# Mini three-in-one robot vacuum cleaner

## Who it is for
- People in small flats with hard floors who want the daily dust gone without setting anything up.
- A brand sells it online. It travels by parcel, and most returns in this class are robots that arrive dead, get stuck or choke on hair.

## What it must do
- Sweep, vacuum and wipe in one pass.
- Start at one press, with no app, map or settings.
- Work its way free of walls and furniture legs without help.
- Pick up dust, hair, sand up to 0.5 mm and crumbs up to 2 mm.
- Let the user empty the dirt and change the cloth and worn sweeping parts by hand, without tools.

## Targets
- Volume: 200,000 a year.
- Size: at most 290 mm across, with everything that sticks out, and 75 mm high.
- Mass: at most 650 g.
- Sweeping reach: at least 15 mm past the body, for skirting boards and corners.
- Travel: at least 0.15 m/s, also near the end of a charge.
- Running time: 1 hour per charge, at an average of 2.8 W.
- Charging: from a USB-C lead whose plug body measures up to 12.35 x 6.5 mm.

## Conditions
- Level tile, laminate and wood, indoors. The cloth may be damp and must not stall the robot.
- A jam or a flat battery must switch the motors off, and they must stay off until the user restarts them.
- Parcel drops: 100 g of shock in any direction, inside the carton.
- Users will pick it up by whichever part comes to hand.
- Battery fit for parcel transport under UN 38.3; radio disturbance within CISPR 14-1.

## Design

## What the floor and the parcel ask

The robot must move, sweep, suck and wipe on 2.8 W. I plan on 510 g, or 5.0 N. The hardest floor case is a damp cloth that drags while the drive wheels carry too little weight. The hardest parcel case is 100 g on the heavy loose items: a 36 g cell then pulls with 0.036 x 981 = 35 N.

"Arrives dead" and "gets stuck" argue for few sensors and few connections.

## Choices that set the layout

| Question | Chosen | Alternative | Why it loses |
|---|---|---|---|
| Getting free of walls | One motor on a swivelling wheel pair | Two fixed wheels, two motors, bump switches | Needs reversing drives, contacts round the front and a controller, all of which can arrive dead |
| Driving the side brushes | Round belts | Gear trains | Each must span 58 mm, and a caught brush would stall the whole drive |
| Lifting dirt | Air through a narrow slot | A driven roller | It lifts larger dirt, but winds up hair, and the drive has only 4.5 mN·m to spare |
| Emptying | Bin lifts out upward | Drawer | A drawer rubs sideways over its air seals; a bin set down from above presses them squarely |

The body is a drum 236 mm across and 61 mm high, with a trim ring up to 65 mm. The drive sits 72 mm ahead of the centre and two idler wheels 65 mm behind it. The fan lies under the bin, and the cell at the rear.

## The turret that steers itself

The output shaft comes down through the turret's sleeve and drives the axle through two equal mitre gears. While the tyres grip, the wheels roll. When the robot is blocked, the same torque walks the turret round until a free direction turns up. No wire crosses the swivel. The tyres' rounded corners sweep a radius of about 24 mm inside a well of 31 mm.

**Grip.** With the centre of mass about 3 mm behind the middle, the drive wheels carry (5.0 x 62 - 0.6 x 38.5) / 137 = 2.1 N, where 0.6 N is the cloth's pressure. The shaft's torque also twists the turret, so at a pull F the busier tyre takes F x (1/2 + 12/34) = 0.85 F. At a friction of 0.8 it holds 0.84 N, so F is about 1.0 N. Cloth and rolling drag ask about 0.4 N.

**Torque.** The 130-size motor gives 3 x (1 - 7000/8800) = 0.61 mN·m at 7,000 rpm. Through 3 x 4 x 3.75 = 45:1, with 40% lost, that is about 16 mN·m at 155 rpm. Wheels and cloth need about 5.5, belts 4 and bristles 2, or 11.5 in all.

**Blocked.** Scrubbing the turret round takes 0.8 x 2.1 x 17 = 29 mN·m, or 35 with the brushes. The motor then draws about 0.4 A, below the 0.6 A at which the board calls a jam.

The gearbox's shafts run in greased plain bores, of acetal in the gearbox and of ABS in the turret's sleeve. Skids on the turret stand 0.8 mm under the well's roof and take hard knocks off the sleeve.

## Brushes that may be caught

The second gearbox shaft and a twin gear beside it turn the brushes in opposite directions at 155 x 3.75 x 9.2/19.2 = 279 rpm. Each 1.2 mm belt is stretched 3.6% and should slip before a caught brush stalls the motor. The tufts sweep a radius of 40 mm round a point 98.6 mm from the centre, so they reach about 20 mm past the rim. The hub snaps onto its coupling with ramped barbs and pulls off by hand.

## Air, bin and scraper

The riser keeps a section of about 55 x 4.5 mm from the floor to the bin. An expected 1.3 L/s then rises at 1.3 / 0.248 = 5.2 m/s, which should carry the sand and crumbs asked for. The nozzle ends 13 mm above the bin's floor, so dirt doesn't fall back. A 58 mm impeller sits directly on a flat 300-size motor.

Two sponge seals, 4 mm thick in gaps of 2.8 mm, close the path under the bin. They push the base's floor down a little. The scraper's edge is therefore set 1 mm above the ground, since a rubbing blade would use up the turret's grip.

## A cloth with a known pressure

The cloth hangs on a floating plate. Two springs of 0.038 N/mm, pressed by 6 mm, give 0.23 N each; with the plate's weight that makes 0.6 N. A rigid mount would let the floor set the pressure and lift the drive wheels.

## Pieces

| Pieces | Material | Process | What it asks of the shape |
|---|---|---|---|
| Base, upper shell, lid, bezel, button, turret, wheel hubs, fan cover, grille, clamp, filter frame, mop plate, cell strap | ABS | Injection moulding | Draft; walls of about 1.4 to 1.6 mm; two slides in the base, for exhaust and charging port |
| Gearbox halves, gears, bushes, couplings, belt pulleys | Acetal | Injection moulding | Teeth and bore in one mould half; slides for grooves and necks |
| Bin, bin cover, impeller, brush hubs | PP | Injection moulding; hubs then drilled | Windows form the undersides of barbs |
| Inlet lip, scraper | TPE | Injection moulding | Flanges to clamp |
| Tyres | Natural rubber | Compression moulding | Stretched onto the hubs |
| Shafts, take-off pin | Steel C10C | Cold heading, knurling, plating | Shoulders or plain ends |
| Disc | Aluminium 5052 | Blanking, anodising | Flat |
| Seals, cell pad; filter, cloth | Foam; felt | Die cutting | Flat outlines |
| Mop springs | Stainless 304 | Coiling | Stands over a damp cloth |
| Board | FR4 | Etching, soldering | One board for all functions |

Motors, capacitors, cell, switch, belts, tufts, plain pins, thrust washer, connectors, hook strips and screws are bought.

## Power and leads

One protected 18650 cell holds 3.7 x 1.2 = 4.4 Wh. The board carries the latching switch, the charger and one transistor for each motor. Comparators latch both motors off at a jam, at 2.93 V (to be raised to 3.2 V), or with a charging lead in. Each motor has a 100 nF capacitor against radio disturbance. The motors' 1.2 mm leads are pinched in pairs in 2.1 mm clips along the floor, clear of belts and gears; the cell's three leads run to their socket without clips.

## Assembly and service

1. Close the gearbox on the bench and screw it over the well; fit turret, axle and cap from below.
2. Fit idlers, inlet lip, scraper, fan, brush shafts and belts.
3. Fit cell and board, and test the open chassis before it is closed.
4. Build up the top with bin, lid and bezel, and close it with six screws from below.
5. Add brushes, mop plate and cloth.

The same six screws open it for belts, cell or board.

## Check against the brief

- **Across, 290 mm:** met, 257 mm over a brush tip and the opposite rim. The longer tufts asked for under reach must span from the inlet's end to 15 mm past the side, a radius of (118 + 15 - 27.5) / 2 = 53 mm; that makes it 99 + 53 + 118 = 270 mm.
- **Height, 75 mm:** met, 65 mm.
- **Mass, 650 g:** met on estimate; planned at 510 g, and a sum over the pieces comes nearer 570 g.
- **Reach, 15 mm:** met diagonally ahead, about 20 mm; missed straight to the side, where the tufts end about 14 mm short of the rim. Before release both brushes must move outward and back along the rim and get longer tufts, 14 + 15 = 29 mm in all, so that they sweep past the side and still reach in to the inlet's ends. The lid's stop arms must then move inward, clear of the brush pulleys, and the power button clear of the left belt. Still to be worked out are the belts' new length and the layout on the left, where the drive motor's plug and the belt's new run leave too little room for both arms, and the board must follow the button.
- **Speed, 0.15 m/s:** to be tested near the end of a charge. At 3.7 V it is 0.195 at rated load; at 2.93 V it would fall to just under 0.15. The cut-off must therefore be raised to 3.2 V, where rated load still gives (8800 x 3.2/3.7 - 1800) / 45 = 129 rpm, or 0.16 m/s before losses in fuse and leads; it costs a little of the running time beyond the hour.
- **1 hour at 2.8 W:** met by calculation; 0.75 A x 3.7 V = 2.78 W, and 4.4 / 2.8 = 1.6 h, which stays above the hour even if a third of the charge is left at the 3.2 V cut-off. The power has no margin, and the 0.75 A is an estimate: the average draw must be measured on a loaded robot.
- **USB-C plug:** met; the recess is 13 x 7 mm.
- **One press, no setup:** met; after a cut-out it takes two presses, off and on.
- **Sweep, vacuum and wipe in one pass; pick-up:** to be tested. Rice-sized grains will stay on the floor.
- **Getting free; damp cloth:** to be tested. The pull is about 2.5 times the drag.
- **Emptying and changing by hand:** no tool is needed, but the hand forces are to be tested, above all at the bin's two latches, which stand 128 mm apart.
- **Motor cut-out:** to be tested.
- **100 g shock, UN 38.3, CISPR 14-1:** to be tested. The cell's strap sits 6.3 mm off the cell's middle, so a drop loads it on one edge; the stress in strap and screws under the 35 N must be worked out first.
- **Picked up by any part:** to be tested. The open lid is the weak spot: its stops bear 17.5 mm behind the hinge and its edge is 147 mm away, so a 10 N push puts 84 N on four arms. Whether they and the hinge pins bear that has to be calculated before release, and whichever is too weak thickened.
- **Volume, 200,000 a year:** suits moulding throughout; not costed.

Other trade-offs: the path is random. The bin holds only about 70 mL before dirt reaches the filter. The scraper's clearance depends on how far the base bows.

The changes due before release are not yet in the model: it still has the shorter tufts, the 2.93 V cut-off, and the brushes, stop arms and power button in their present places.

design.py (build123d, millimetres) builds the pieces and their assembly, and ends with product, the parts list, where each made piece names the folder of its shop programs. Its other words: bodies: what moves as one, the first standing still; joins: how the copies of a body hold; joints: a tree, each at 0 in the pose drawn; after: joints that move first; holds_by: the pair that keeps a setting, or hand, or load; lifted: off the floor for this move; flexible: thin and springy; stops: copies that meet at the end of a range; couples: gears, screws, belts and cables; rolls: how it runs on the floor; springs: their two ends; cables: drawn only; order: each copy with the way it comes from, and how far; show: about six seconds of the product at work; comes_out: pulls right out; along: threaded on before the wire is fixed; in_place: wound, tied or threaded where it sits; limbs: a latch, tab or flap that bends as part of its piece; yearly: how many are made in a year; spec: the ratings, loads, sizes and flows of such a product; turn: leaves its place by turning; drives: what moves each axis. Part 1 of 3:

FILE: design.py
"""Mini three-in-one robot vacuum cleaner: bump-and-go turret, two belt-driven side brushes, fan, bin and cloth.

X is forward, Y left, Z up; the origin lies on the floor under the body's centre.
"""
import math

from build123d import *


# Moulding and fits
WALL = 1.6
THIN = 1.4  # wall of the inner mouldings
RIB = 1.0
DRAFT = 1
CORE_DRAFT = 0.5
TEXTURE_DRAFT = 1.5
SHUT_OFF = 4  # lean of faces where the halves of a mould meet
LEAD_IN = 0.3
SHAFT_D = 2
RUN_BORE, PRESS_BORE, PRESS_VENT = 2.2, 1.97, 1.2
SCREW_D, SCREW_L = 2.6, 8  # thread-forming screw for plastics
BOSS_D, PILOT_D, PILOT_DEPTH, SCREW_HOLE, EAR_D = 5.5, 2, 7.2, 2.9, 7

# Body
BODY_R = 118
UNDERSIDE = 6  # ground clearance
FLOOR = UNDERSIDE + WALL
SEAM_Z = 59
TOP = 61
TOP_R = 105
RIM_R = 111  # the rim's inner edge; the groove lies between it and the top
DECK = 54  # the groove's floor, which runs on under the lid
CEILING = DECK - WALL
PLAY = 0.2
SHELL_LIP_R = BODY_R - WALL - 0.5  # the upper shell's lip, inside the base's wall
NOTCH_X, NOTCH_ROOT, NOTCH_W, NOTCH_FLARE = 10, 107.4, 13.6, 5  # at the bottom edge; the flare is in degrees
BOSS_TOP = 15  # the bosses that stand on the base's floor
TOWER_R, TOWER_ANGLES, TOWER_TOP, TOWER_BORE = 107, (24, 100, 147), 45, 6  # case screws

# Top
DISC_X, DISC_D, DISC_T = 47, 45, 0.5
BEZEL_D, BEZEL_H = 52, 4
BEZEL_SCREW_Y = 9.5
GATE_POST = (31, 0)
ISLAND_R = 24  # inside of the ring under the bezel
SEAM_GAP = 0.8
PANEL_X, LID_X = DISC_X + 0.2, DISC_X + 0.2 - SEAM_GAP
LID_CUTOUT_R, LID_EDGE, LID_UNDER = 29, DECK + 0.3, TOP - WALL
HINGE_D, HINGE_X, HINGE_Z, HINGE_SEAT_Y, HINGE_SEAT_W = 4.4, 42.2, 58.6, 21.2, 6.4
LID_OPEN, LID_RIB_Y = 100, 24
STOP_YS, STOP_T, STOP_REACH, STOP_RIB_X = (75, 82), 1.5, (15.5, 19.5), -10  # the open lid's arms bear under the deck, so far behind the hinge
CATCH_W, CATCH_T, CATCH_BEAD, CATCH_LEDGE, CATCH_END, CATCH_FLEX = 10, 1.2, 0.9, 44.5, 41, 5  # the flex is in degrees
NAIL_W, NAIL_H = 40, 3.5  # the notch in the skirt that the lid is lifted by
BUTTON_AT, BUTTON_D = (60, 42), 18
BUTTON_FLANGE_D, BUTTON_UNDER, BUTTON_GUIDE, BUTTON_PLAY = 21, 54.8, 56.5, 0.35

# Wheels and turret
WHEEL_R, TYRE_W, RIM_D, HUB_W, TREADS = 12, 10, 17, 11, 20
AXLE_Z, TRACK = WHEEL_R, 34
TURRET_X = 72
WELL_D, WELL_ROOF = 62, 27
SPIGOT_D, SPIGOT_END, WASHER_D, WASHER_T = 10, 24.5, (6.4, 12), 1
SLEEVE_D, SLEEVE_PLAY, OUTPUT_D, OUTPUT_BEARING_L = 6.2, 0.15, 3.2, 6  # the turret's sleeve swivels in the gearbox's spigot, and the output shaft turns in the sleeve
CARRIER_X, CARRIER_Y, CARRIER_ROOF = 6.2, 9.2, 21.1  # the room round the mitre gears
CARRIER_W, AXLE_L, HUB_SEAT_L = TRACK - HUB_W - 0.3, 42, 6
CAP_SCREW_X, CAP_L, CAP_DOWEL = 12.2, 33, (12.2, 7)
IDLER_X, IDLER_Y, IDLER_PIN_L = -65, 62, 24
POCKET_GAP, POCKET_W, PIN_THROAT, PIN_FINGER_Y, PIN_FINGER_W = 2, 12, 1.65, 10.1, 2.6
SKID_X, SKID_L, SKID_GAP = 10.5, 8, 0.8  # skids under the well's roof take a hard knock off the sleeve, and run clear otherwise

# Gears, 45:1 in all
MODULE, PRESSURE_ANGLE, BACKLASH, SHIFT = 0.5, 20, 0.12, 0.3
PINION_TEETH, BEVEL_TEETH, SECOND_TEETH, OUTPUT_TEETH, MITRE_TEETH, TAKE_OFF_TEETH = 12, 36, 48, 45, 20, 26
FACE = 3
GEAR_Z = 38  # the motor's axis, and the joint of the gearbox's halves
GEAR_ROOM_R, GEAR_ROOM_H, GEAR_ROOF, GEAR_WALL, MOUNT_T = 13.3, 7.6, 43, 1.5, 2.4
OUTPUT_GEAR_Z, OUTPUT_SHOULDER, OUTPUT_HUB_TOP, SECOND_GEAR_Z, SECOND_WHEEL_Z, GEAR_TOP = 32.5, 36, 37.5, 32, 38.5, 42
PINION_BACK, BEVEL_DISC, BEVEL_BACK, MITRE_BACK, MITRE_END = 10, 5, 5.5, 6.8, 9  # from the cones' apexes
PINION_R, BEVEL_R, MITRE_R, PINION_NECK_D = 3.7, 9.1, 5.3, 7.4
OUTPUT_SHAFT_L, SECOND_SHAFT_Z, SECOND_SHAFT_L, GEAR_PIN_L = 32, 29.8, 22, 16
MOTOR_ANGLE, MOTOR_FACE = 225, 14
TAKE_OFF_Z, TAKE_OFF_SEAT, TAKE_OFF_PIN_L, TAKE_OFF_HUB_H = 48, 47.3, 9, 5
OUTPUT_SHAFT_Z = TAKE_OFF_SEAT - OUTPUT_SHAFT_L  # its top is flush with the cover, where an anvil backs it as the mitre gear is pressed on
TAKE_OFF_PIN_PROFILE = [(0, -TAKE_OFF_PIN_L), (SHAFT_D / 2 - 0.2, -TAKE_OFF_PIN_L), (SHAFT_D / 2, 0.2 - TAKE_OFF_PIN_L), (SHAFT_D / 2, 0), (SHAFT_D, 0), (SHAFT_D, 0.8), (SHAFT_D - 0.2, 1), (0, 1)]

# Brushes and belts
BRUSH_X, BRUSH_Y, BRUSH_POSE = 75, 64, -40
TUFT_TIP_W, TUFT_WAIST_W, TUFT_TIP_T = 10, 6.5, 0.9
TUFTS, TUFT_D, TUFT_L, TUFT_Z, TUFT_DROOP, TUFT_GRIP = 6, 2.5, 29.5, 5.7, 16, 3.4  # free, each tip would hang 2.9 below the floor
BRUSH_HUB_R, BRUSH_HUB_Z, BRUSH_HUB_TOP, BRUSH_HUB_CONE, BRUSH_HEX = 11, 3.5, 11.8, 8, 6
BRUSH_NECK_Z, BRUSH_NECK_D, BRUSH_BARB, BRUSH_HOOK_W = 9.8, 4.6, 0.55, 3.4
RECESS_D, RECESS_FLARE, RECESS_ROOF, JOURNAL_D, BRUSH_TOWER_TOP, BRUSH_BEARING_L = 26, 3, 13.5, 6.6, 45, 5
BRUSH_SHAFT_Z, BRUSH_SHAFT_L, BUSH_HEX, BUSH_FLANGE = 10.5, 40, 4.4, 1
BELT_D, DRIVING_D, DRIVEN_D, GROOVE_H = 1.2, 8, 18, 3.6  # pulleys at the groove's floor
BELT_L = 156  # stretched by 3.6%, it pulls 0.9 N a strand and slips before a caught brush stalls the motor
PULLEY_FOOT = BRUSH_TOWER_TOP + 0.1 - TAKE_OFF_Z
BELT_Z = TAKE_OFF_Z + GROOVE_H / 2

# Air path
SLOT_X, SLOT_L, SLOT_W, SLOT_R = 9, 55, 4.5, 2  # the riser keeps this section up to the bin, so that the fan's 1.3 l/s rises at over 5 m/s
LIP_T, LIP_END, LIP_FLANGE, SOFT_T, SQUEEZE = 1.2, 2.5, 4.2, 2, 0.3
SCRAPER_X, SCRAPER_L, SCRAPER_END, SCRAPER_HEAD = 0, 80, 1, 4  # the blade still clears the ground when the seals and its clamp bow the base down
CLAMP_SCREWS = [(SLOT_X, 37), (SLOT_X, -37), (SLOT_X + 11.5, 0)]
FAN_X, IMPELLER_R, EYE_R, BLADES, BLADE_SWEEP = -40, 29, 21, 14, 28
IMPELLER_Z, IMPELLER_T, IMPELLER_CAP, BLADE_H = 13.4, 1.2, 0.9, 12
FAN_MOTOR_SEAT = 10.3
SCROLL_REAR, SCROLL_FRONT, TONGUE_R, DUCT_Y, SCROLL_TOP, SCROLL_ROOF = -72.5, -5.5, 31, (19, 42), 17, 28
FAN_SCREWS = [(-11.9, -27.1), (-61, -31.4), (-14.4, 33.1), (-82, 46.8)]
GRILLE_ANGLE, GRILLE_R, GRILLE_W, WINDOW_Y, WINDOW_Z = 164.5, 114.4, 19, (22, 39), (10, 26)
VENT_X, VENT_PITCH, VENT_W, VENTS = -92, 6, 3, 4
BIN_X, BIN_W, BIN_R, BIN_Z, BIN_FLANGE, CHIMNEY_TOP = (-74, 18.4), 112, 12, 32.2, 2, 47
BIN_CHAMFER, BIN_WELL_END, BIN_HOOK_W, BIN_BARB = 3, 46.2, 7, 0.8
LATCH_Y, LATCH_W, LATCH_T, LATCH_FLARE, LATCH_BARB, LATCH_FLEX = 63, 16, 1.7, 1, 1, 4.5  # the flex is in degrees
GRIP_X, GRIP_L, GRIP_OUT, GRIP_FLOOR = -28, 26, 29, 35  # a pocket 21 wide and 19 deep for a finger beside each latch
LATCH_LEDGE = GRIP_FLOOR - THIN
FILTER_R, FILTER_D, FILTER_Z, FILTER_T, SLIP = 25, 55, 43, 1, 0.15
OUTLET_CONE, FILTER_LEG_W, FILTER_BARB, FILTER_TAB = 3.2, 11, 0.65, (12, 37)  # the tab's width and reach
SEAL_R, SEAL_T, NOZZLE_SEAL = (24.5, 28.5), 4, (0, 4.5)  # closed-cell EPDM sponge, 14 kPa at most at 25%, squeezed by 30%

# Mop
CLOTH_X, CLOTH_SIZE, CLOTH_R, CLOTH_T = -26.5, (45, 140), 8, 1.5
PAD_SIZE, PAD_X, PAD_T = (15, 130), 13, 0.5  # low moulded hooks on a knitted loop
MOP_T, MOP_DROP, MOP_RISE = 1.5, 1, 2  # the plate floats: its springs and its weight press the cloth down with 0.6 N
MOP_Z = CLOTH_T + 2 * PAD_T
MOP_TOP = MOP_Z + MOP_T
MOP_PIN_Y, MOP_PIN_D, MOP_PIN_TOP, MOP_PIN_HOLE = 50, 3, 23.5, 3.6
MOP_HOOK_W, MOP_HOOK_T, MOP_BARB, MOP_LEDGE, MOP_HOOK_FLEX = 8, 1.2, 1.1, 14, 6.5  # the flex is in degrees
MOP_HOOK_Y, MOP_HOOK_LEAN, MOP_WINDOW = 67, 0.15, 3.5  # the hooks' inner faces, and the windows under their barbs
SPRING_D, SPRING_WIRE, SPRING_COILS, SPRING_FREE, SPRING_L = 5, 0.3, 18, 22, 16

# Electrics
CELL_D, CELL_L, CELL_X, CELL_Y, CELL_Z = 18.4, 69, -90, -17.7, 18.2  # 18650 with its protection board
CELL_PAD, CELL_PAD_T = (10, 20), 2
STRAP_Y, STRAP_W, STRAP_SCREW = -24, 14, 14.5
BOARD_Z, BOARD_T = 34, 1.6
BOARD_TOP = BOARD_Z + BOARD_T
BOARD_OUTLINE = [(1.5, 106.1), (1.5, 84), (38, 34), (67, 34), (67, 49), (26, 106.1)]
BOARD_SCREWS, BOARD_HOLE, BOARD_REST = [(22, 94), (50, 40)], 2.8, (65, 47.5)
USB_AT, USB_SHELL, USB_LEGS, USB_OPENING = (NOTCH_X, 103.9), (8.94, 6.8, 3.26), (4.32, 3, -0.8), (9.4, 3.7)  # USB Type-C
USB_PLUG_ROOM = (13, 7)  # for a USB Type-C plug's body of 12.35 x 6.5
USB_Z, LAMP_Z = BOARD_TOP + USB_SHELL[2] / 2, 42
PH = {"poles": 2, "pitch": 2, "long": 5.9, "wide": 4.5, "high": 6, "mated": 8, "hole": 0.75}  # JST PH, for the motors
XH = {"poles": 3, "pitch": 2.5, "long": 9.9, "wide": 5.75, "high": 7, "mated": 9.8, "hole": 0.95}  # JST XH, for the cell
CELL_SOCKET, FAN_SOCKET, DRIVE_SOCKET = (11, 84, 90), (22, 69, 90), (39, 46, 0)  # x, y, turn
SWITCH_W, SWITCH_H, SWITCH_OUT, SWITCH_STEM, SWITCH_TRAVEL, SWITCH_PITCH, SWITCH_ROWS, SWITCH_HOLE = 8.5, 8.2, 12.5, 3.3, 2.5, 2.5, 5, 0.9
DRIVE_MOTOR_D, DRIVE_MOTOR_FLATS, DRIVE_MOTOR_L, DRIVE_MOTOR_SHAFT, DRIVE_MOTOR_TAB = 20.1, 15.1, 25, 9, 6.6  # size 130
FAN_MOTOR_D, FAN_MOTOR_L, FAN_MOTOR_SHAFT, FAN_MOTOR_TAB = 24.4, 12.3, 6, 1.6  # size 300
MOTOR_BOSS_D, MOTOR_BOSS_H, MOTOR_TAB_L = 6.1, 1.6, 2.5
WIRE_D, WIRE_Z, CLIP_SLOT, CLIP_X, CLIP_YS, FAN_CLIP_YS = 1.2, FLOOR + 1.2, 2.1, 33.5, (-14, 6), (20, 31)


def tan(degrees):
    return math.tan(math.radians(degrees))


def polar(radius, degrees, centre=(0, 0)):
    return centre[0] + radius * math.cos(math.radians(degrees)), centre[1] + radius * math.sin(math.radians(degrees))


def bearing(a, b):
    return math.degrees(math.atan2(b[1] - a[1], b[0] - a[0]))


def wall_r(z):
    """Outer radius of the side wall at a height."""
    return BODY_R - (SEAM_Z - z) * tan(TEXTURE_DRAFT)


# Places that follow from the sizes
TURRET, FAN, DISC = (TURRET_X, 0), (FAN_X, 0), (DISC_X, 0)
TAKE_OFF_Y = MODULE * TAKE_OFF_TEETH / 2
TAKE_OFF_UNDER = TAKE_OFF_SEAT + PLAY - TAKE_OFF_Z
SECOND_AT = (TURRET_X + math.sqrt((MODULE * (PINION_TEETH + OUTPUT_TEETH) / 2) ** 2 - TAKE_OFF_Y**2), -TAKE_OFF_Y)
FIRST_AT = (SECOND_AT[0], SECOND_AT[1] - MODULE * (PINION_TEETH + SECOND_TEETH) / 2)
TWIN_AT = (SECOND_AT[0], TAKE_OFF_Y)
MOTOR_BAY = Location((*FIRST_AT, 0), MOTOR_ANGLE)  # x runs from the first gear back along the motor
GEARBOX_SCREWS = [(polar(18.3, 130, TURRET), 130), (polar(18.3, 0, (FIRST_AT[0], -14)), 0), (polar(15.2, MOTOR_ANGLE - 90, polar(30, MOTOR_ANGLE, FIRST_AT)), MOTOR_ANGLE - 90)]
GEARBOX_MOUNTS = [(polar(19, angle, centre), angle) for centre, angle in ((TURRET, 80), (TURRET, 205), (SECOND_AT, 35))]
TOWERS = [polar(TOWER_R, side * angle) for angle in TOWER_ANGLES for side in (1, -1)]
BRUSHES = [(BRUSH_X, -BRUSH_Y), (BRUSH_X, BRUSH_Y)]
IDLERS = [(IDLER_X, -IDLER_Y), (IDLER_X, IDLER_Y)]
STRAP_SCREWS = [(CELL_X + side * STRAP_SCREW, STRAP_Y) for side in (1, -1)]
MOP_PINS = [(CLOTH_X, -MOP_PIN_Y), (CLOTH_X, MOP_PIN_Y)]
BEZEL_SCREWS = [(DISC_X, side * BEZEL_SCREW_Y) for side in (1, -1)]
MOTOR_REAR = MOTOR_FACE + DRIVE_MOTOR_L + PLAY
FAN_MOTOR_FACE = FAN_MOTOR_SEAT + FAN_MOTOR_L
BIN_TOP = DECK + THIN
NOZZLE_FOOT = BOSS_TOP + WALL + BIN_Z - SCROLL_ROOF - THIN  # both seals are squeezed alike
HINGE_PIN_END = HINGE_SEAT_Y - HINGE_SEAT_W / 2 + THIN  # the closed ends of the seats locate the lid
BUSH_SEAT, BUSH_END = BRUSH_TOWER_TOP - BUSH_FLANGE, BRUSH_TOWER_TOP - BRUSH_BEARING_L
PIN_THROAT_Z = AXLE_Z - math.sqrt(SHAFT_D**2 - PIN_THROAT**2) / 2
CUT = Mode.SUBTRACT
UP, DOWN = (Align.CENTER, Align.CENTER, Align.MIN), (Align.CENTER, Align.CENTER, Align.MAX)


# Features that the mouldings share

def slab(length, width, at=(0, 0), radius=0, turn=0):
    """A rectangle, with round corners if a radius is given."""
    with BuildSketch() as sketch:
        with Locations(at):
            if radius:
                RectangleRounded(length, width, radius, rotation=turn)
            else:
                Rectangle(length, width, rotation=turn)
    return sketch.sketch


def drafted(sketch, root, tip, draft=DRAFT, mode=Mode.ADD):
    """Extrudes a sketch from the height root to the height tip, narrowing by the draft."""
    with BuildPart() as block:
        extrude(sketch, abs(tip - root), dir=(0, 0, 1), taper=draft)
    add((block.part if tip > root else block.part.mirror(Plane.XY)).moved(Pos(0, 0, root)), mode=mode)


def turned(profile, at=(0, 0), rounds=(), mode=Mode.ADD):
    """Revolves a profile of (radius, z) about a vertical axis; rounds lists (corner, radius)."""
    with BuildSketch(Plane.XZ) as section:
        Polygon(*profile, align=None)
        for corner, radius in rounds:
            fillet(section.vertices().sort_by_distance((*profile[corner], 0))[0], radius)
    with BuildPart() as ring:
        revolve(section.sketch, Axis.Z)
    add(ring.part.moved(Pos(*at)), mode=mode)


def post(at, d, root, tip, draft=DRAFT, mode=Mode.ADD):
    """A round boss or cored hole, d across at its tip and wider toward its root."""
    turned([(0, root), (d / 2 + abs(tip - root) * tan(draft), root), (d / 2, tip), (0, tip)], at, mode=mode)


def collar(at, inner, outer, root, tip, draft=DRAFT):
    """A ring wall with these radii at its tip, thicker toward its root."""
    lean = abs(tip - root) * tan(draft)
    turned([(inner - lean, root), (outer + lean, root), (outer, tip), (inner, tip)], at)


def bore(at, d, mouth, end, through=False):
    """A straight hole with a lead-in at its mouth, and at its far end too if it goes through."""
    step, r = math.copysign(LEAD_IN, end - mouth), d / 2
    far = [(r, end - step), (r + LEAD_IN, end)] if through else [(r, end)]
    turned([(0, mouth), (r + LEAD_IN, mouth), (r, mouth + step), *far, (0, end)], at, mode=CUT)


def press_seat(d, mouth, stop, end):
    """A press bore on the axis whose floor stops the shaft, with a vent beyond it."""
    bore((0, 0), d, mouth, stop)
    post((0, 0), PRESS_VENT, stop, end, 0, CUT)


def pilot(at, mouth, end):
    """The cored hole that a screw forms its thread in."""
    step, lean = math.copysign(LEAD_IN, end - mouth), abs(end - mouth) / 2 * tan(CORE_DRAFT)
    r = PILOT_D / 2
    turned([(0, mouth), (r + LEAD_IN, mouth), (r + lean, mouth + step), (r - lean, end), (0, end)], at, mode=CUT)


def screw_boss(at, root, tip):
    post(at, BOSS_D, root, tip)
    pilot(at, tip, tip - math.copysign(PILOT_DEPTH, tip - root))


def ear(at, outward, reach, d=EAR_D):
    """Outline of a screw ear that reaches back to its wall."""
    with BuildSketch() as sketch:
        with Locations(at):
            Circle(d / 2)
        add(slab(reach, d, polar(-reach / 2, outward, at), turn=outward))
    return sketch.sketch


def hook_pair(profile, x, width, root, way=1):
    """A profile of (y, z) on both sides of the middle, as wide as given at its root and narrowing upward (way 1) or downward."""
    with BuildPart() as pair:
        with BuildSketch(Plane.YZ.offset(x)):
            for side in (1, -1):
                Polygon(*[(side * y, z) for y, z in profile][::side], align=None)
        extrude(amount=width, both=True)
        drafted(slab(width, 2 * BODY_R, (x, 0)), root, root + way * (max(abs(z - root) for _, z in profile) + 1), SHUT_OFF, Mode.INTERSECT)
    return pair.part


def hexagon(across_flats, at=(0, 0)):
    with BuildSketch() as sketch:
        with Locations(at):
            RegularPolygon(across_flats / 2, 6, major_radius=False)
    return sketch.sketch


def slot_outline(grow):
    return slab(SLOT_W + 2 * grow, SLOT_L + 2 * grow, (SLOT_X, 0), SLOT_R + grow)


def bin_outline(grow):
    return slab(BIN_X[1] - BIN_X[0] + 2 * grow, BIN_W + 2 * grow, (sum(BIN_X) / 2, 0), BIN_R + grow)


def scroll_outline(grow):
    """The fan's spiral and its outlet duct, which runs on past the wall."""
    half = (SCROLL_FRONT - SCROLL_REAR) / 2
    tongue = (SCROLL_REAR + TONGUE_R - math.sqrt(TONGUE_R**2 - DUCT_Y[0] ** 2), DUCT_Y[0])
    with BuildSketch() as sketch:
        with BuildLine():
            RadiusArc(tongue, (SCROLL_REAR, 0), -TONGUE_R)
            ThreePointArc((SCROLL_REAR, 0), (SCROLL_REAR + half, -half), (SCROLL_FRONT, 0))
            RadiusArc((SCROLL_FRONT, 0), (SCROLL_FRONT - DUCT_Y[1], DUCT_Y[1]), -DUCT_Y[1])
            Polyline((SCROLL_FRONT - DUCT_Y[1], DUCT_Y[1]), (-BODY_R - 5, DUCT_Y[1]), (-BODY_R - 5, DUCT_Y[0]), tongue)
        make_face()
        fillet(sketch.vertices().sort_by_distance((*tongue, 0))[0], 2.2)
        if grow:
            offset(amount=grow, kind=Kind.INTERSECTION)
    return sketch.sketch


def notch_outline(side, grow):
    root, mouth, half = NOTCH_ROOT - grow, BODY_R + 5, NOTCH_W / 2 + grow
    flare = (mouth - root) * tan(NOTCH_FLARE)
    corners = [(NOTCH_X - half, root), (NOTCH_X + half, root), (NOTCH_X + half + flare, mouth), (NOTCH_X - half - flare, mouth)]
    with BuildSketch() as sketch:
        Polygon(*[(x, side * y) for x, y in corners][::side], align=None)
    return sketch.sketch


# Base

def tub_room(inset):
    """The room inside the side wall, with the notches standing in it."""
    with BuildPart() as room:
        floor = UNDERSIDE + inset
        turned([(0, floor), (wall_r(floor) - inset, floor), (BODY_R - inset, SEAM_Z), (0, SEAM_Z)], rounds=[(1, 0.4)])
        for side in (1, -1):
            drafted(notch_outline(side, inset), UNDERSIDE, CEILING - PLAY - WALL + inset, mode=CUT)
    return room.part


def wheel_pocket(at, grow):
    with BuildPart() as pocket:
        r = WHEEL_R + POCKET_GAP + grow
        shoulder = polar(r, 5, (0, AXLE_Z))
        foot = shoulder[0] + (shoulder[1] - UNDERSIDE) * tan(5)
        with BuildSketch(Plane.XZ):
            with BuildLine():
                Polyline((-shoulder[0], shoulder[1]), (-foot, UNDERSIDE), (foot, UNDERSIDE), shoulder)
                ThreePointArc(shoulder, (0, AXLE_Z + r), (-shoulder[0], shoulder[1]))
            make_face()
        extrude(amount=POCKET_W, both=True)
        drafted(slab(4 * r, POCKET_W + 2 * grow), UNDERSIDE, AXLE_Z + 2 * r, mode=Mode.INTERSECT)
    return pocket.part.moved(Pos(*at))


def hollows(grow):
    """All that is sunk into the base from below: turret well, brush recesses, wheel pockets, spring pockets and the cores of the towers."""
    with BuildPart() as sunk:
        r = WELL_D / 2 + grow
        turned([(0, UNDERSIDE), (r + (WELL_ROOF - UNDERSIDE) * tan(DRAFT), UNDERSIDE), (r, WELL_ROOF + grow), (0, WELL_ROOF + grow)], TURRET, [(2, 0.5 + grow / 2)])
        for at in BRUSHES:
            post(at, RECESS_D + 2 * grow, UNDERSIDE, RECESS_ROOF + grow)
            post(at, JOURNAL_D - 0.2 + 2 * grow, RECESS_ROOF, BUSH_END + grow, CORE_DRAFT)
        for at in IDLERS:
            add(wheel_pocket(at, grow))
        for at in MOP_PINS:
            post(at, SPRING_D + 0.8 + 2 * grow, UNDERSIDE, MOP_TOP + SPRING_L + grow, CORE_DRAFT)
        for at in TOWERS:
            post(at, TOWER_BORE + 2 * grow, UNDERSIDE, TOWER_TOP - WALL + grow)
        for at in BOARD_SCREWS:
            post(at, BOSS_D - 2 * WALL + 1 + 2 * grow, UNDERSIDE, BOARD_Z - PILOT_DEPTH - WALL + grow, CORE_DRAFT)
    return sunk.part


def scroll_wall():
    with BuildPart() as wall:
        drafted(scroll_outline(-0.05), FLOOR, SCROLL_TOP)
        drafted(scroll_outline(-THIN), SCROLL_TOP, FLOOR, mode=CUT)
        post((0, 0), 2 * wall_r(FLOOR) - WALL, FLOOR, SCROLL_TOP, 0, Mode.INTERSECT)
        drafted(slab(3.2, 8, (FAN_X, DUCT_Y[1] - 1)), SCROLL_TOP, FLOOR, mode=CUT)  # way for the fan's leads
    return wall.part


def fan_motor_seat():
    with BuildPart() as seat:
        r, top = FAN_MOTOR_D / 2 + 0.08, FAN_MOTOR_SEAT + 7  # a size 300 motor is bonded in, down to the shoulder
        turned([(r - 1.4, FLOOR), (r + WALL, FLOOR), (r + THIN, top), (r + LEAD_IN, top), (r, top - 1), (r, FAN_MOTOR_SEAT), (r - 1.3, FAN_MOTOR_SEAT)], FAN)
        drafted(slab(5, 8, (FAN_X, r)), top, FLOOR, mode=CUT)
        post(FAN, 4, FLOOR, FAN_MOTOR_SEAT - 1.25)  # backs the rear bearing as the impeller is pressed on
    return seat.part


def cell_cradle(y):
    with BuildPart() as cradle:
        drafted(slab(CELL_D + 1, THIN, (CELL_X, y)), FLOOR, CELL_Z - 3.5)
        with Locations((CELL_X, y, CELL_Z)):
            Cylinder(CELL_D / 2 + PLAY, 2 * THIN, rotation=(90, 0, 0), mode=CUT)
    return cradle.part


def pin_slot(at):
    """The slot that an idler's pin enters from below; the pocket's side walls bear on the pin."""
    r = SHAFT_D / 2 + 0.05
    with BuildPart() as slot:
        with BuildSketch(Plane.XZ):
            with BuildLine():
                Polyline((-r, AXLE_Z - 0.05), (-1.4, UNDERSIDE), (1.4, UNDERSIDE), (r, AXLE_Z - 0.05))
                ThreePointArc((r, AXLE_Z - 0.05), (0, AXLE_Z + SHAFT_D / 2), (-r, AXLE_Z - 0.05))
            make_face()
        extrude(amount=IDLER_PIN_L / 2 + LEAD_IN, both=True)
    return slot.part.moved(Pos(*at))


def pin_fingers(at):
    """Fingers that spring aside and close under both ends of the pin, and the stops at its ends."""
    profile = [(1.31, FLOOR), (2.5, FLOOR), (2.05, AXLE_Z), (SHAFT_D / 2 + 0.05, AXLE_Z), (PIN_THROAT / 2, PIN_THROAT_Z)]
    with BuildPart() as fingers:
        for end in (1, -1):
            with BuildSketch(Plane.XZ.offset(end * PIN_FINGER_Y)):
                for side in (1, -1):
                    Polygon(*[(side * x, z) for x, z in profile][::side], align=None)
            extrude(amount=PIN_FINGER_W / 2, both=True)
            drafted(slab(5, THIN, (0, end * (IDLER_PIN_L / 2 + LEAD_IN + THIN / 2))), FLOOR, AXLE_Z + 1)
    return fingers.part.moved(Pos(*at))


def wire_clip(at, high):
    """Two ribs that pinch a pair of leads."""
    for side in (1, -1):
        drafted(slab(RIB + 0.2, 5, (at[0] + side * (CLIP_SLOT + RIB + 0.2) / 2, at[1])), FLOOR, FLOOR + high, CORE_DRAFT)


def exhaust_window(reach=0):
    with BuildPart() as window:
        with BuildSketch(Plane.YZ.offset(-BODY_R - reach)):
            with Locations((sum(WINDOW_Y) / 2, sum(WINDOW_Z) / 2)):
                RectangleRounded(WINDOW_Y[1] - WINDOW_Y[0], WINDOW_Z[1] - WINDOW_Z[0], 2)
        extrude(amount=14 + reach)
        post((0, 0), 2 * GRILLE_R, UNDERSIDE, TOP, 0, CUT)
    return window.part


def charging_port(reach=0):
    with BuildPart() as port:
        with BuildSketch(Plane.XZ.offset(WALL + 0.5 - NOTCH_ROOT)):
            with Locations((NOTCH_X, USB_Z)):
                SlotOverall(*USB_OPENING)
            with Locations((NOTCH_X, LAMP_Z)):
                Circle(1)  # the charge lamp shows through here
        extrude(amount=-4 - reach)
        with BuildSketch(Plane.XZ.offset(-NOTCH_ROOT)):
            with Locations((NOTCH_X, USB_Z)):
                RectangleRounded(*USB_PLUG_ROOM, 2)
        extrude(amount=-5 - reach)
    return port.part


def make_base():
    with BuildPart() as base:
        turned([(0, UNDERSIDE), (wall_r(UNDERSIDE), UNDERSIDE), (BODY_R, SEAM_Z), (0, SEAM_Z)], rounds=[(1, 1)])
        add(tub_room(WALL), mode=CUT)
        for side in (1, -1):
            drafted(notch_outline(side, 0), UNDERSIDE, TOP, mode=CUT)
        # Wells, towers and the seats of the idlers' pins
        add(hollows(WALL))
        for at in TOWERS:
            outward = bearing((0, 0), at)
            drafted(slab(5.5, 1.3, polar(TOWER_R + 6, outward), turn=outward), FLOOR, 30, CORE_DRAFT)
        add(hollows(0), mode=CUT)
        bore(TURRET, SPIGOT_D + 0.3, WELL_ROOF + WALL, WELL_ROOF)
        for at in TOWERS:
            bore(at, SCREW_HOLE, TOWER_TOP - WALL, TOWER_TOP)
        for at in IDLERS:
            add(pin_slot(at), mode=CUT)
            add(pin_fingers(at))
        for at in BRUSHES:
            turned([(0, UNDERSIDE), (RECESS_D / 2 + RECESS_FLARE, UNDERSIDE), (RECESS_D / 2, UNDERSIDE + 1), (0, UNDERSIDE + 1)], at, mode=CUT)
            post(at, 8, BUSH_END + WALL, BUSH_SEAT)
            drafted(hexagon(BUSH_HEX + 0.1, at), BUSH_SEAT, BUSH_END, CORE_DRAFT, CUT)
        # Guide holes of the mop plate, and the slots and keepers of its hooks
        for at in MOP_PINS:
            bore(at, MOP_PIN_HOLE, MOP_TOP + SPRING_L, MOP_TOP + SPRING_L + WALL)
        for side in (1, -1):
            keeper = MOP_HOOK_Y - MOP_HOOK_LEAN - PLAY
            drafted(slab(MOP_HOOK_W + 2, THIN, (CLOTH_X, side * (keeper - THIN / 2))), FLOOR, MOP_LEDGE, CORE_DRAFT)
            drafted(slab(MOP_HOOK_W + 0.3, 2.8, (CLOTH_X, side * (keeper + 1.4))), FLOOR, UNDERSIDE, 0, CUT)
        # Screw bosses
        for at in CLAMP_SCREWS + FAN_SCREWS + STRAP_SCREWS:
            screw_boss(at, FLOOR, BOSS_TOP)
        for at, _ in GEARBOX_MOUNTS:
            screw_boss(at, WELL_ROOF + WALL, GEAR_Z - MOUNT_T)
        for at in BOARD_SCREWS:
            screw_boss(at, BOARD_Z - PILOT_DEPTH, BOARD_Z)
        for turn in (0, 90):  # backs the board under the switch
            drafted(slab(5.6, WALL, BOARD_REST, turn=turn), FLOOR, BOARD_Z, CORE_DRAFT)
        # Air path
        drafted(slot_outline(LIP_T + 0.1), FLOOR, UNDERSIDE, 0, CUT)
        drafted(slab(LIP_T + 0.3, SCRAPER_L + 0.4, (SCRAPER_X, 0)), FLOOR, UNDERSIDE, 0, CUT)
        add(scroll_wall())
        add(fan_motor_seat())
        for side in (1, -1):
            post(polar(side * GRILLE_W / 2, GRILLE_ANGLE + 90, polar(GRILLE_R - 3.3, GRILLE_ANGLE)), 3, FLOOR, SCROLL_TOP - 2.5)
        add(exhaust_window(), mode=CUT)
        for k in range(VENTS):
            drafted(slab(VENT_W, 15, (VENT_X + (k - (VENTS - 1) / 2) * VENT_PITCH, sum(DUCT_Y) / 2), 1), FLOOR, UNDERSIDE, 0, CUT)
        # Cell cradles, wire clips and the charging port
        for side in (1, -1):
            add(cell_cradle(CELL_Y + side * CELL_L / 3))
        for y in CLIP_YS:
            wire_clip((CLIP_X, y), 5)
        for y in FAN_CLIP_YS:
            wire_clip((FAN_X, y), 3)
        drafted(slab(CELL_D - 4, THIN, (CELL_X, CELL_Y - CELL_L / 2 - THIN / 2 - 0.1)), FLOOR, CELL_Z)
        add(charging_port(), mode=CUT)
    return base.part


# Upper shell, lid and trim

def top_segment(radius, x, side):
    """The part of a circle that lies ahead of (side 1) or behind (side -1) a line across the body."""
    with BuildSketch() as sketch:
        Circle(radius)
        add(slab(2 * BODY_R, 2 * BODY_R, (x - side * BODY_R, 0)), mode=CUT)
    return sketch.sketch


def panel_outline(inset):
    with BuildSketch() as sketch:
        add(top_segment(TOP_R + 0.1 - inset, PANEL_X - 0.1 + inset, 1))
        with Locations(DISC):
            Circle(ISLAND_R + 0.3 + inset, mode=CUT)
    return sketch.sketch


def rim_hollow(grow):
    """The channel that cores both half rings from below; it stops short of the notches."""
    with BuildPart() as channel:
        inner, outer, roof = RIM_R + THIN - grow, SHELL_LIP_R - THIN + grow, TOP - WALL + grow
        turned([(inner - 0.25, CEILING), (outer + 0.1, CEILING), (outer, roof), (inner, roof)])
        for side in (1, -1):
            drafted(notch_outline(side, 0.7 - grow), TOP, CEILING, mode=CUT)
    return channel.part


def grip_pocket(side, grow):
    return slab(GRIP_L + 2 * grow, GRIP_OUT + 8 + 2 * grow, (GRIP_X, side * (BIN_W + GRIP_OUT - 8) / 2), 6 + grow)


def hinge_core(side, grow):
    return slab(HINGE_D + 2 * grow, HINGE_SEAT_W - 2 * THIN + 2 * grow, (HINGE_X, side * HINGE_SEAT_Y), 0.5)


def bin_well_mouth():
    """Below the bin's well, the walls of the finger pockets lean away from the bin."""
    with BuildPart() as mouth:
        drafted(bin_outline(1.1), LATCH_LEDGE, BIN_WELL_END, SHUT_OFF)
    return mouth.part


def when_shut(back, down):
    """Where a point of the open lid, so far behind and below the hinge, lies when the lid is shut, as (x, z)."""
    return polar(math.hypot(back, down), bearing((back, down), (0, 0)) + LID_OPEN, (HINGE_X, HINGE_Z))


STOP_BACK = [(LID_X, LID_UNDER), (LID_X + 0.4, CEILING - 0.6), when_shut(12, 14)]  # the edge of a stop arm that the cavity forms


def stop_arms(profile, width, draft):
    """A profile of (x, z) at each of the lid's stop arms, as wide as given under the lid and narrowing downward."""
    with BuildPart() as arm:
        with BuildSketch(Plane.XZ):
            Polygon(*profile[::-1], align=None)
        extrude(amount=width, both=True)
        drafted(slab(2 * BODY_R, width), LID_UNDER, BOARD_TOP, draft, Mode.INTERSECT)
    return [arm.part.moved(Pos(0, side * y)) for y in STOP_YS for side in (1, -1)]


def skirt_r(z):
    """Outer radius of the lid's skirt at a height."""
    return TOP_R + (TOP - z) * tan(TEXTURE_DRAFT)


def rear_sector(profile, width, draft=DRAFT):
    """A short length of a ring, in the middle of the rear."""
    with BuildPart() as sector:
        turned(profile)
        drafted(slab(BODY_R, width, (-BODY_R, 0)), TOP, CATCH_END, draft, Mode.INTERSECT)
    return sector.part


def catch_slot():
    neck = skirt_r(CATCH_LEDGE)
    return rear_sector([(neck - 2.8, CATCH_LEDGE), (neck + 0.1, CATCH_LEDGE), (neck + 1.1, DECK), (neck - 3.4, DECK)], CATCH_W + 3.5, SHUT_OFF)


def make_upper_shell():
    with BuildPart() as shell:
        turned([(0, CEILING), (SHELL_LIP_R - 0.25, CEILING), (SHELL_LIP_R, SEAM_Z), (BODY_R, SEAM_Z), (BODY_R - 0.1, TOP), (RIM_R, TOP), (RIM_R - 0.25, DECK), (0, DECK)], rounds=[(4, 0.8), (5, 0.8), (6, 0.4)])
        add(rim_hollow(0), mode=CUT)
        for side in (1, -1):
            drafted(notch_outline(side, -0.8), TOP, CEILING, mode=CUT)
        # Front panel with the button's hole
        drafted(panel_outline(0), DECK, TOP)
        fillet([e for e in shell.edges().group_by(Axis.Z)[-1].filter_by(GeomType.CIRCLE) if abs(e.radius - TOP_R) < 1], 0.4)
        collar(DISC, ISLAND_R, ISLAND_R + THIN, DECK, TOP)
        drafted(panel_outline(WALL), CEILING, TOP - WALL, mode=CUT)
        bore(BUTTON_AT, BUTTON_D + 2 * BUTTON_PLAY, TOP - WALL, TOP)
        for angle in range(45, 360, 90):  # ribs guide the button over its whole stroke
            drafted(slab(3, RIB + 0.2, polar(BUTTON_D / 2 + BUTTON_PLAY + 1.5, angle, BUTTON_AT), turn=angle), TOP - WALL + LEAD_IN, BUTTON_GUIDE)
        # Seats of the lid's pins and holes for the bezel's screws
        for side in (1, -1):
            drafted(slab(HINGE_D + 2 * WALL, HINGE_SEAT_W, (HINGE_X, side * HINGE_SEAT_Y)), DECK, TOP)
            with BuildSketch(Plane.XZ.offset(-side * HINGE_PIN_END)):
                with Locations((HINGE_X, HINGE_Z)):
                    Circle(HINGE_D / 2 + 0.1)
                    Rectangle(HINGE_D + 0.2, HINGE_D, align=(Align.CENTER, Align.MIN))
            extrude(amount=-side * (HINGE_SEAT_W + 1), mode=CUT)
            drafted(hinge_core(side, 0), CEILING, HINGE_Z - HINGE_D / 2 - WALL, mode=CUT)
        # Slots for the lid's stop arms, with a rib between them that carries their load
        rear, front, rib_end = HINGE_X - STOP_REACH[0] - 0.5, PANEL_X - 0.1, HINGE_X - STOP_REACH[1] - 9
        for side in (1, -1):
            for y in STOP_YS:
                drafted(slab(front - rear, STOP_T + 0.8, ((rear + front) / 2, side * y)), CEILING, DECK, 0, CUT)
            drafted(slab(front + THIN - rib_end, THIN, ((rib_end + front + THIN) / 2, side * sum(STOP_YS) / 2)), CEILING, CEILING - 5)
        post(GATE_POST, 3.4, DECK, TOP)  # takes the sprue
        for at in BEZEL_SCREWS:
            bore(at, SCREW_HOLE, CEILING, DECK)
        # Bin opening with its finger pockets, under whose floors the bin's latches catch, and the keeper of the lid's catch
        drafted(bin_outline(0.3 + THIN), CEILING, BIN_WELL_END)
        for side in (1, -1):
            drafted(grip_pocket(side, THIN), CEILING, LATCH_LEDGE)
            drafted(grip_pocket(side, 0), DECK, GRIP_FLOOR, mode=CUT)
        drafted(bin_outline(0.3), DECK, BIN_WELL_END, mode=CUT)
        add(bin_well_mouth(), mode=CUT)
        drafted(slab(LATCH_W, 2 * (LATCH_Y + LATCH_FLARE + PLAY), (GRIP_X, 0)), GRIP_FLOOR, LATCH_LEDGE, 0, CUT)
        neck = skirt_r(CATCH_LEDGE)
        add(rear_sector([(neck + 0.1, CATCH_LEDGE), (neck + 2.1, CATCH_LEDGE), (neck + 2.3, CEILING), (neck + 0.1, CEILING)], CATCH_W + 6))
        add(catch_slot(), mode=CUT)
        for at in TOWERS:
            screw_boss(at, CEILING, TOWER_TOP)
    return shell.part


def lid_room(inset):
    with BuildPart() as room:
        post((0, 0), 2 * (TOP_R - inset), DECK - 1, TOP - inset, TEXTURE_DRAFT)
    return room.part


def make_lid():
    with BuildPart() as lid:
        turned([(0, LID_EDGE), (skirt_r(LID_EDGE), LID_EDGE), (TOP_R, TOP), (0, TOP)], rounds=[(2, 0.4)])
        add(lid_room(WALL), mode=CUT)
        collar(DISC, LID_CUTOUT_R, LID_CUTOUT_R + THIN, LID_UNDER, LID_EDGE)
        post(DISC, 2 * LID_CUTOUT_R, TOP, HINGE_Z, mode=CUT)
        drafted(slab(BODY_R, 2 * BODY_R, (LID_X + BODY_R / 2, 0)), TOP, LID_EDGE, 0, CUT)
        fillet(lid.edges().filter_by(Axis.Y).group_by(Axis.Z)[-1], 0.4)
        # The skirt and the collar clear the deck as the lid swings; the ribs stand just over the bin
        with BuildSketch(Plane.XZ):
            Polygon((HINGE_X, LID_EDGE), (LID_X, LID_EDGE), (LID_X, LID_EDGE + 3), align=None)
        extrude(amount=BODY_R, both=True, mode=CUT)
        rib_edge, collar_x = BIN_TOP + THIN + PLAY, DISC_X - math.sqrt((LID_CUTOUT_R + 0.8) ** 2 - LID_RIB_Y**2)
        skirt_x = -math.sqrt((TOP_R - WALL / 2) ** 2 - LID_RIB_Y**2)
        drafted(slab(12, 2 * LID_RIB_Y, (BIN_X[1], 0)), LID_EDGE, rib_edge, mode=CUT)
        for side in (1, -1):
            drafted(slab(collar_x - skirt_x, RIB + 0.2, ((collar_x + skirt_x) / 2, side * LID_RIB_Y)), LID_UNDER, rib_edge)
            post(polar(TOP_R - 6, side * 150), 2, LID_UNDER, DECK)
        for x in (-60, 0):
            drafted(slab(RIB + 0.2, 2 * LID_RIB_Y, (x, 0)), LID_UNDER, rib_edge + PLAY)
        # Hinge pins, and four arms that swing up under the deck and stop the open lid
        inner, outer = HINGE_PIN_END + PLAY, LID_CUTOUT_R + 0.6
        for side in (1, -1):
            with Locations((HINGE_X, side * (inner + outer) / 2, HINGE_Z)):
                Cylinder(HINGE_D / 2, outer - inner, rotation=(90, 0, 0))
        (near, far), down = STOP_REACH, HINGE_Z - CEILING
        tooth, belly = [when_shut(far - 0.5, down + 4), when_shut(far, down), when_shut(near, down)], [polar(near, angle, (HINGE_X, HINGE_Z)) for angle in (270, 235)]
        add(stop_arms([*STOP_BACK, *tooth, *belly, (HINGE_X - near, LID_EDGE), (STOP_RIB_X, LID_UNDER)], STOP_T, CORE_DRAFT))
        # The catch is a tongue of the skirt
        drafted(slab(12, NAIL_W, (-TOP_R, 0)), LID_EDGE, LID_EDGE + NAIL_H, mode=CUT)
        drafted(slab(12, CATCH_W + 2.4, (-TOP_R, 0)), LID_EDGE, LID_UNDER, mode=CUT)
        root, neck, crest = skirt_r(LID_UNDER), skirt_r(CATCH_LEDGE), CATCH_LEDGE - CATCH_BEAD
        add(rear_sector([(root - THIN, LID_UNDER), (root, LID_UNDER), (neck, CATCH_LEDGE), (neck + CATCH_BEAD, crest), (neck + CATCH_BEAD, crest - 0.4),
                         (neck - 0.1, CATCH_END), (neck - CATCH_T, CATCH_END)], CATCH_W))
    return lid.part


def make_bezel():
    with BuildPart() as bezel:
        r, top = BEZEL_D / 2, TOP + BEZEL_H
        seat, recess = top - DISC_T, DISC_D / 2 + PLAY
        turned([(0, seat - WALL), (ISLAND_R - 0.1, seat - WALL), (ISLAND_R, TOP), (r, TOP), (r - 0.15, top), (recess, top), (recess, seat), (0, seat)], DISC, [(4, 2)])
        # Two bosses, screwed from under the deck, and lugs that centre it in the ring
        for at in BEZEL_SCREWS:
            screw_boss(at, seat - WALL, DECK)
        for angle in (0, 155, 205):
            drafted(slab(3, RIB + 0.2, polar(ISLAND_R - 1.7, angle, DISC), turn=angle), seat - WALL, TOP - 1)
    return bezel.part


def make_disc():
    with BuildPart() as disc:
        Cylinder(DISC_D / 2, DISC_T, align=UP)
    return disc.part


def make_button():
    with BuildPart() as button:
        r, flange, stem_top = BUTTON_D / 2, BUTTON_UNDER + 1.2, BOARD_TOP + SWITCH_OUT
        turned([(0, TOP - WALL), (r - THIN, TOP - WALL), (r - THIN + 0.1, BUTTON_UNDER), (BUTTON_FLANGE_D / 2, BUTTON_UNDER), (BUTTON_FLANGE_D / 2, flange), (r + 0.05, flange), (r - 0.05, TOP),
                (r - 1.5, TOP), (r - 2.5, TOP - 0.3), (r - 4, TOP), (0, TOP)], rounds=[(6, 0.5)])
        # Stem with a socket for the switch
        post((0, 0), 6.4, TOP - WALL, stem_top - 1.6)
        drafted(slab(SWITCH_STEM - 0.06, SWITCH_STEM - 0.06), stem_top - 1.6, stem_top, 0, CUT)
        post((0, 0), 2.2, stem_top, TOP - WALL, mode=CUT)
    return button.part


# Gears

def tooth_flank(teeth, shift):
    """Root, middle and tip of an involute flank, as (radius, degrees from the tooth's middle)."""
    pitch = MODULE * teeth / 2
    base = pitch * math.cos(math.radians(PRESSURE_ANGLE))
    root, tip = pitch - MODULE * (1.25 - shift), pitch + MODULE * (1 + shift)
    thickness = MODULE * (math.pi / 2 + 2 * shift * tan(PRESSURE_ANGLE)) - BACKLASH / 2

    def involute(radius):
        angle = math.acos(min(1, base / radius))
        return math.tan(angle) - angle

    return [(r, math.degrees(thickness / 2 / pitch + involute(pitch) - involute(r))) for r in (root, (max(root, base) + tip) / 2, tip)]


def spur_teeth(teeth, shift, z0, z1):
    """A spur gear with a tooth on +X."""
    flank, step = tooth_flank(teeth, shift), 360 / teeth
    with BuildSketch(Plane.XY.offset(z0)) as outline:
        with BuildLine():
            for k in range(teeth):
                rising, falling = ([polar(r, k * step + side * half) for r, half in flank] for side in (-1, 1))
                ThreePointArc(*rising)
                Line(rising[2], falling[2])
                ThreePointArc(*falling[::-1])
                Line(falling[0], polar(flank[0][0], (k + 1) * step - flank[0][1]))
        make_face()
    extrude(outline.sketch, z1 - z0, dir=(0, 0, 1))


def cone_angle(teeth, mate, shift):
    """Half angle of a bevel gear's face cone."""
    return math.degrees(math.atan2(teeth, mate) + math.atan2(1 + shift, math.hypot(teeth, mate) / 2))


def bevel_gaps(teeth, mate, shift, near=0.55, far=1.4):
    """Cuts the gaps of a straight bevel gear whose apex is the origin and whose back is toward +Z; a tooth stays on +X."""
    cone, length = math.atan2(teeth, mate), MODULE * math.hypot(teeth, mate) / 2
    virtual = teeth / math.cos(cone)  # the spur gear that the back cone unrolls to
    flank = [polar(r, 180 / virtual - half, (-MODULE * virtual / 2, 0)) for r, half in tooth_flank(virtual, shift)]
    above = (flank[2][0] + 0.2, flank[2][1] + 0.05)
    along = Vector(math.sin(cone), 0, math.cos(cone))
    sections = []
    for size in (near, far):
        with BuildSketch(Plane(along * length * size, (math.cos(cone), 0, -math.sin(cone)), along)) as section:
            with BuildLine():
                left, right = ([(x * size, side * y * size) for x, y in (*flank, above)] for side in (1, -1))
                ThreePointArc(*right[:3])
                Polyline(right[2], right[3], left[3], left[2])
                ThreePointArc(*left[2::-1])
                Line(left[0], right[0])
            make_face()
        sections.append(section.sketch.face())
    with BuildPart() as gap:
        loft(sections, ruled=True)
    with PolarLocations(0, teeth, 180 / teeth):
        add(gap.part, mode=CUT)

def belt_groove(floor_d, z):
    """Profile of a pulley's rim, from its lower face at z to its upper face."""
    r, flange, middle = floor_d / 2, floor_d / 2 + 1.6, z + GROOVE_H / 2
    return [(flange, z), (flange, middle - 1), (r, middle - 0.6), (r, middle + 0.6), (flange, middle + 1), (flange, z + GROOVE_H)]


def make_motor_pinion():
    with BuildPart() as pinion:
        slope, toe, r, back = tan(cone_angle(PINION_TEETH, BEVEL_TEETH, SHIFT)), 6.4, PINION_R, PINION_BACK
        turned([(0, toe), (toe * slope, toe), (r, r / slope), (r, back), (0, back)])
        bevel_gaps(PINION_TEETH, BEVEL_TEETH, SHIFT)
        post((0, 0), 4.8, back, MOTOR_FACE - 2)
        bore((0, 0), PRESS_BORE, MOTOR_FACE - 2, toe)
    return pinion.part


def make_bevel_cluster():
    with BuildPart() as cluster:
        slope, inner, r, web, back = tan(cone_angle(BEVEL_TEETH, PINION_TEETH, -SHIFT)), 6.6, BEVEL_R, 3.3, BEVEL_DISC
        turned([(0, web), (inner - 0.1, web), (inner, inner / slope), (r, r / slope), (r, back), (0, back)])
        bevel_gaps(BEVEL_TEETH, PINION_TEETH, -SHIFT, 0.65, 1.1)
        spur_teeth(PINION_TEETH, SHIFT, GEAR_Z - GEAR_TOP, 0)
        post((0, 0), PINION_NECK_D, web, 0)
        post((0, 0), 4.6, back, BEVEL_BACK)
        bore((0, 0), RUN_BORE, BEVEL_BACK, GEAR_Z - GEAR_TOP, True)
        post((0, 0), RUN_BORE + 0.02, GEAR_Z - GEAR_TOP, 0, CORE_DRAFT, CUT)
    return cluster.part


def make_spur_cluster():
    with BuildPart() as cluster:
        face = SECOND_WHEEL_Z + FACE
        spur_teeth(SECOND_TEETH, -SHIFT, SECOND_WHEEL_Z, face)
        spur_teeth(PINION_TEETH, SHIFT, SECOND_GEAR_Z, SECOND_GEAR_Z + FACE + 1.2)
        post((0, 0), PINION_NECK_D, SECOND_WHEEL_Z, SECOND_GEAR_Z + FACE + 1.2)
        post((0, 0), 4.6, face, GEAR_TOP)
        turned([(2.7, face), (9.8, face), (9.6, face - 1.4), (2.9, face - 1.4)], mode=CUT)
        bore((0, 0), PRESS_BORE, GEAR_TOP, SECOND_GEAR_Z, True)
        post((0, 0), SHAFT_D + 0.1, SECOND_GEAR_Z, SECOND_GEAR_Z + FACE, mode=CUT)
    return cluster.part


def make_output_gear():
    with BuildPart() as gear:
        face = OUTPUT_GEAR_Z + FACE
        spur_teeth(OUTPUT_TEETH, -SHIFT, OUTPUT_GEAR_Z, face)
        post((0, 0), 6, face, OUTPUT_HUB_TOP)
        turned([(3.2, face), (9, face), (8.8, face - 1.4), (3.4, face - 1.4)], mode=CUT)
        bore((0, 0), OUTPUT_D - SHAFT_D + PRESS_BORE, OUTPUT_GEAR_Z, OUTPUT_SHOULDER)
        post((0, 0), RUN_BORE, OUTPUT_SHOULDER, OUTPUT_HUB_TOP, 0, CUT)
    return gear.part


def make_mitre_gear():
    with BuildPart() as gear:
        slope, toe, r, back = tan(cone_angle(MITRE_TEETH, MITRE_TEETH, 0)), 3.3, MITRE_R, MITRE_BACK
        turned([(0, toe), (toe * slope, toe), (r, r / slope), (r, back), (0, back)])
        bevel_gaps(MITRE_TEETH, MITRE_TEETH, 0)
        post((0, 0), 5.2, back, MITRE_END)
        bore((0, 0), PRESS_BORE, MITRE_END, toe, True)
    return gear.part


def take_off_blank():
    """The pulley stands on top of the gear, so that a belt slips on and off from above."""
    with BuildPart() as gear:
        turned([(0, 0), *belt_groove(DRIVING_D, 0), (0, GROOVE_H)])
        spur_teeth(TAKE_OFF_TEETH, 0, -FACE, 0)
        post((0, 0), 6, -FACE, TAKE_OFF_UNDER, mode=CUT)  # room for the cover's boss
    return gear.part


def make_take_off_gear():
    with BuildPart() as gear:
        add(take_off_blank())
        post((0, 0), 5, GROOVE_H, TAKE_OFF_HUB_H)
        press_seat(PRESS_BORE, TAKE_OFF_UNDER, SECOND_SHAFT_Z + SECOND_SHAFT_L - TAKE_OFF_Z, TAKE_OFF_HUB_H)
    return gear.part


def make_take_off_idler():
    with BuildPart() as gear:
        add(take_off_blank())
        bore((0, 0), RUN_BORE, TAKE_OFF_UNDER, GROOVE_H, True)
    return gear.part


def make_brush_pulley():
    with BuildPart() as pulley:
        rim, web, foot = DRIVEN_D / 2 - THIN, THIN, PULLEY_FOOT
        turned([(0, 0), *belt_groove(DRIVEN_D, 0), (rim, GROOVE_H), (rim - 0.1, web), (0, web)])
        post((0, 0), 5, web, GROOVE_H)
        post((0, 0), 5, 0, foot)
        for angle in (0, 90):
            drafted(slab(2 * rim + 0.6, RIB, turn=angle), web, GROOVE_H - 0.5)
        press_seat(PRESS_BORE, foot, BRUSH_SHAFT_Z + BRUSH_SHAFT_L - TAKE_OFF_Z, GROOVE_H)
    return pulley.part


# Shafts
# All bores that run are greased. The motor's pinion, the spur cluster and the axle's mitre gear are pressed to depth in bench jigs; the others go on up to a stop
# The shafts are knurled where gears and wheels are pressed on, but drawn smooth

def shaft(length):
    with BuildPart() as rod:
        Cylinder(SHAFT_D / 2, length, align=UP)
        chamfer(rod.edges().filter_by(GeomType.CIRCLE), 0.2)
    return rod.part


def output_shaft_profile():
    """The thick middle runs in the turret's sleeve; its shoulders stop the mitre gear and the output gear."""
    r, thick, lower, upper = SHAFT_D / 2, OUTPUT_D / 2, AXLE_Z + MITRE_END - OUTPUT_SHAFT_Z, OUTPUT_SHOULDER - OUTPUT_SHAFT_Z
    return [(0, 0), (r - 0.2, 0), (r, 0.2), (r, lower), (thick, lower), (thick, upper - 0.2), (thick - 0.2, upper), (r, upper),
            (r, OUTPUT_SHAFT_L - 0.2), (r - 0.2, OUTPUT_SHAFT_L), (0, OUTPUT_SHAFT_L)]


def make_output_shaft():
    with BuildPart() as rod:
        turned(output_shaft_profile())
    return rod.part


def make_second_shaft():
    return shaft(SECOND_SHAFT_L)


def make_axle():
    return shaft(AXLE_L)


def make_brush_shaft():
    return shaft(BRUSH_SHAFT_L)


def make_take_off_pin():
    with BuildPart() as pin:
        turned(TAKE_OFF_PIN_PROFILE)
    return pin.part


# Gearbox

def bay_outline(x0, x1, half):
    return slab(x1 - x0, 2 * half, ((x0 + x1) / 2, 0)).moved(MOTOR_BAY)


def gear_outline(grow, end):
    with BuildSketch() as sketch:
        Polygon(TURRET, FIRST_AT, SECOND_AT, align=None)
        offset(amount=GEAR_ROOM_R + grow)
        add(bay_outline(end, BODY_R, GEAR_ROOM_R), mode=CUT)
        add(bay_outline(0, end, DRIVE_MOTOR_D / 2 + 0.1 + grow))
    return sketch.sketch


def motor_hood(grow):
    return bay_outline(MOTOR_FACE - PLAY - grow, MOTOR_REAR + grow, DRIVE_MOTOR_D / 2 + 0.1 + grow)


def motor_window(way, mode):
    """The opening for the motor's rear bearing and its tabs."""
    drafted(bay_outline(MOTOR_REAR - 1, MOTOR_REAR + 3, DRIVE_MOTOR_TAB + 1.4), GEAR_Z, GEAR_Z + way * 3.3, 3, mode)


def gearbox_half(way):
    """The lower (way -1) or upper (way 1) cup, with the cradle of a size 130 motor."""
    with BuildPart() as half:
        inside = GEAR_ROOF if way > 0 else GEAR_Z - GEAR_ROOM_H
        drafted(gear_outline(GEAR_WALL, MOTOR_REAR + GEAR_WALL), GEAR_Z, inside + way * GEAR_WALL)
        if way > 0:
            drafted(motor_hood(GEAR_WALL - 0.15), inside, GEAR_Z + GEAR_ROOM_H + GEAR_WALL)
        drafted(gear_outline(0, MOTOR_FACE - MOTOR_BOSS_H), GEAR_Z, inside, mode=CUT)
        drafted(motor_hood(0), GEAR_Z, GEAR_Z + way * DRIVE_MOTOR_FLATS / 2, mode=CUT)
        motor_window(way, CUT)
        with Locations(MOTOR_BAY * Pos(MOTOR_FACE - 1, 0, GEAR_Z)):
            Cylinder(MOTOR_BOSS_D / 2 + 0.05, 3, rotation=(0, 90, 0), mode=CUT)
    return half.part


def make_gearbox_case():
    with BuildPart() as case:
        add(gearbox_half(-1))
        floor = GEAR_Z - GEAR_ROOM_H
        post(TURRET, SPIGOT_D - 0.6, floor, OUTPUT_GEAR_Z - PLAY)
        post(TURRET, SPIGOT_D - 0.1, floor - GEAR_WALL, SPIGOT_END)
        post(TURRET, SLEEVE_D + SLEEVE_PLAY, SPIGOT_END, OUTPUT_GEAR_Z - PLAY, CORE_DRAFT, CUT)
        chamfer(case.faces().sort_by(Axis.Z)[0].inner_wires().edges(), LEAD_IN)
        for at, top, d in ((SECOND_AT, SECOND_GEAR_Z, RUN_BORE), (FIRST_AT, GEAR_Z - BEVEL_BACK, PRESS_BORE)):
            post(at, 4.8, floor, top - 0.1)
            bore(at, d, top - 0.1, SECOND_SHAFT_Z - (PLAY if d == RUN_BORE else 0))
        for at, outward in GEARBOX_SCREWS:
            post(at, BOSS_D - 0.2, GEAR_Z, floor)
            drafted(slab(3, 2, polar(-3, outward, at), turn=outward), GEAR_Z, floor + 1)
            post(at, BOSS_D - 0.5, GEAR_Z, GEAR_Z + 1, 3)
            pilot(at, GEAR_Z + 1, GEAR_Z + 1 - PILOT_DEPTH)
        for at, outward in GEARBOX_MOUNTS:
            drafted(ear(at, outward, 5.3), GEAR_Z, GEAR_Z - MOUNT_T, 0)
            bore(at, SCREW_HOLE, GEAR_Z, GEAR_Z - MOUNT_T)
    return case.part
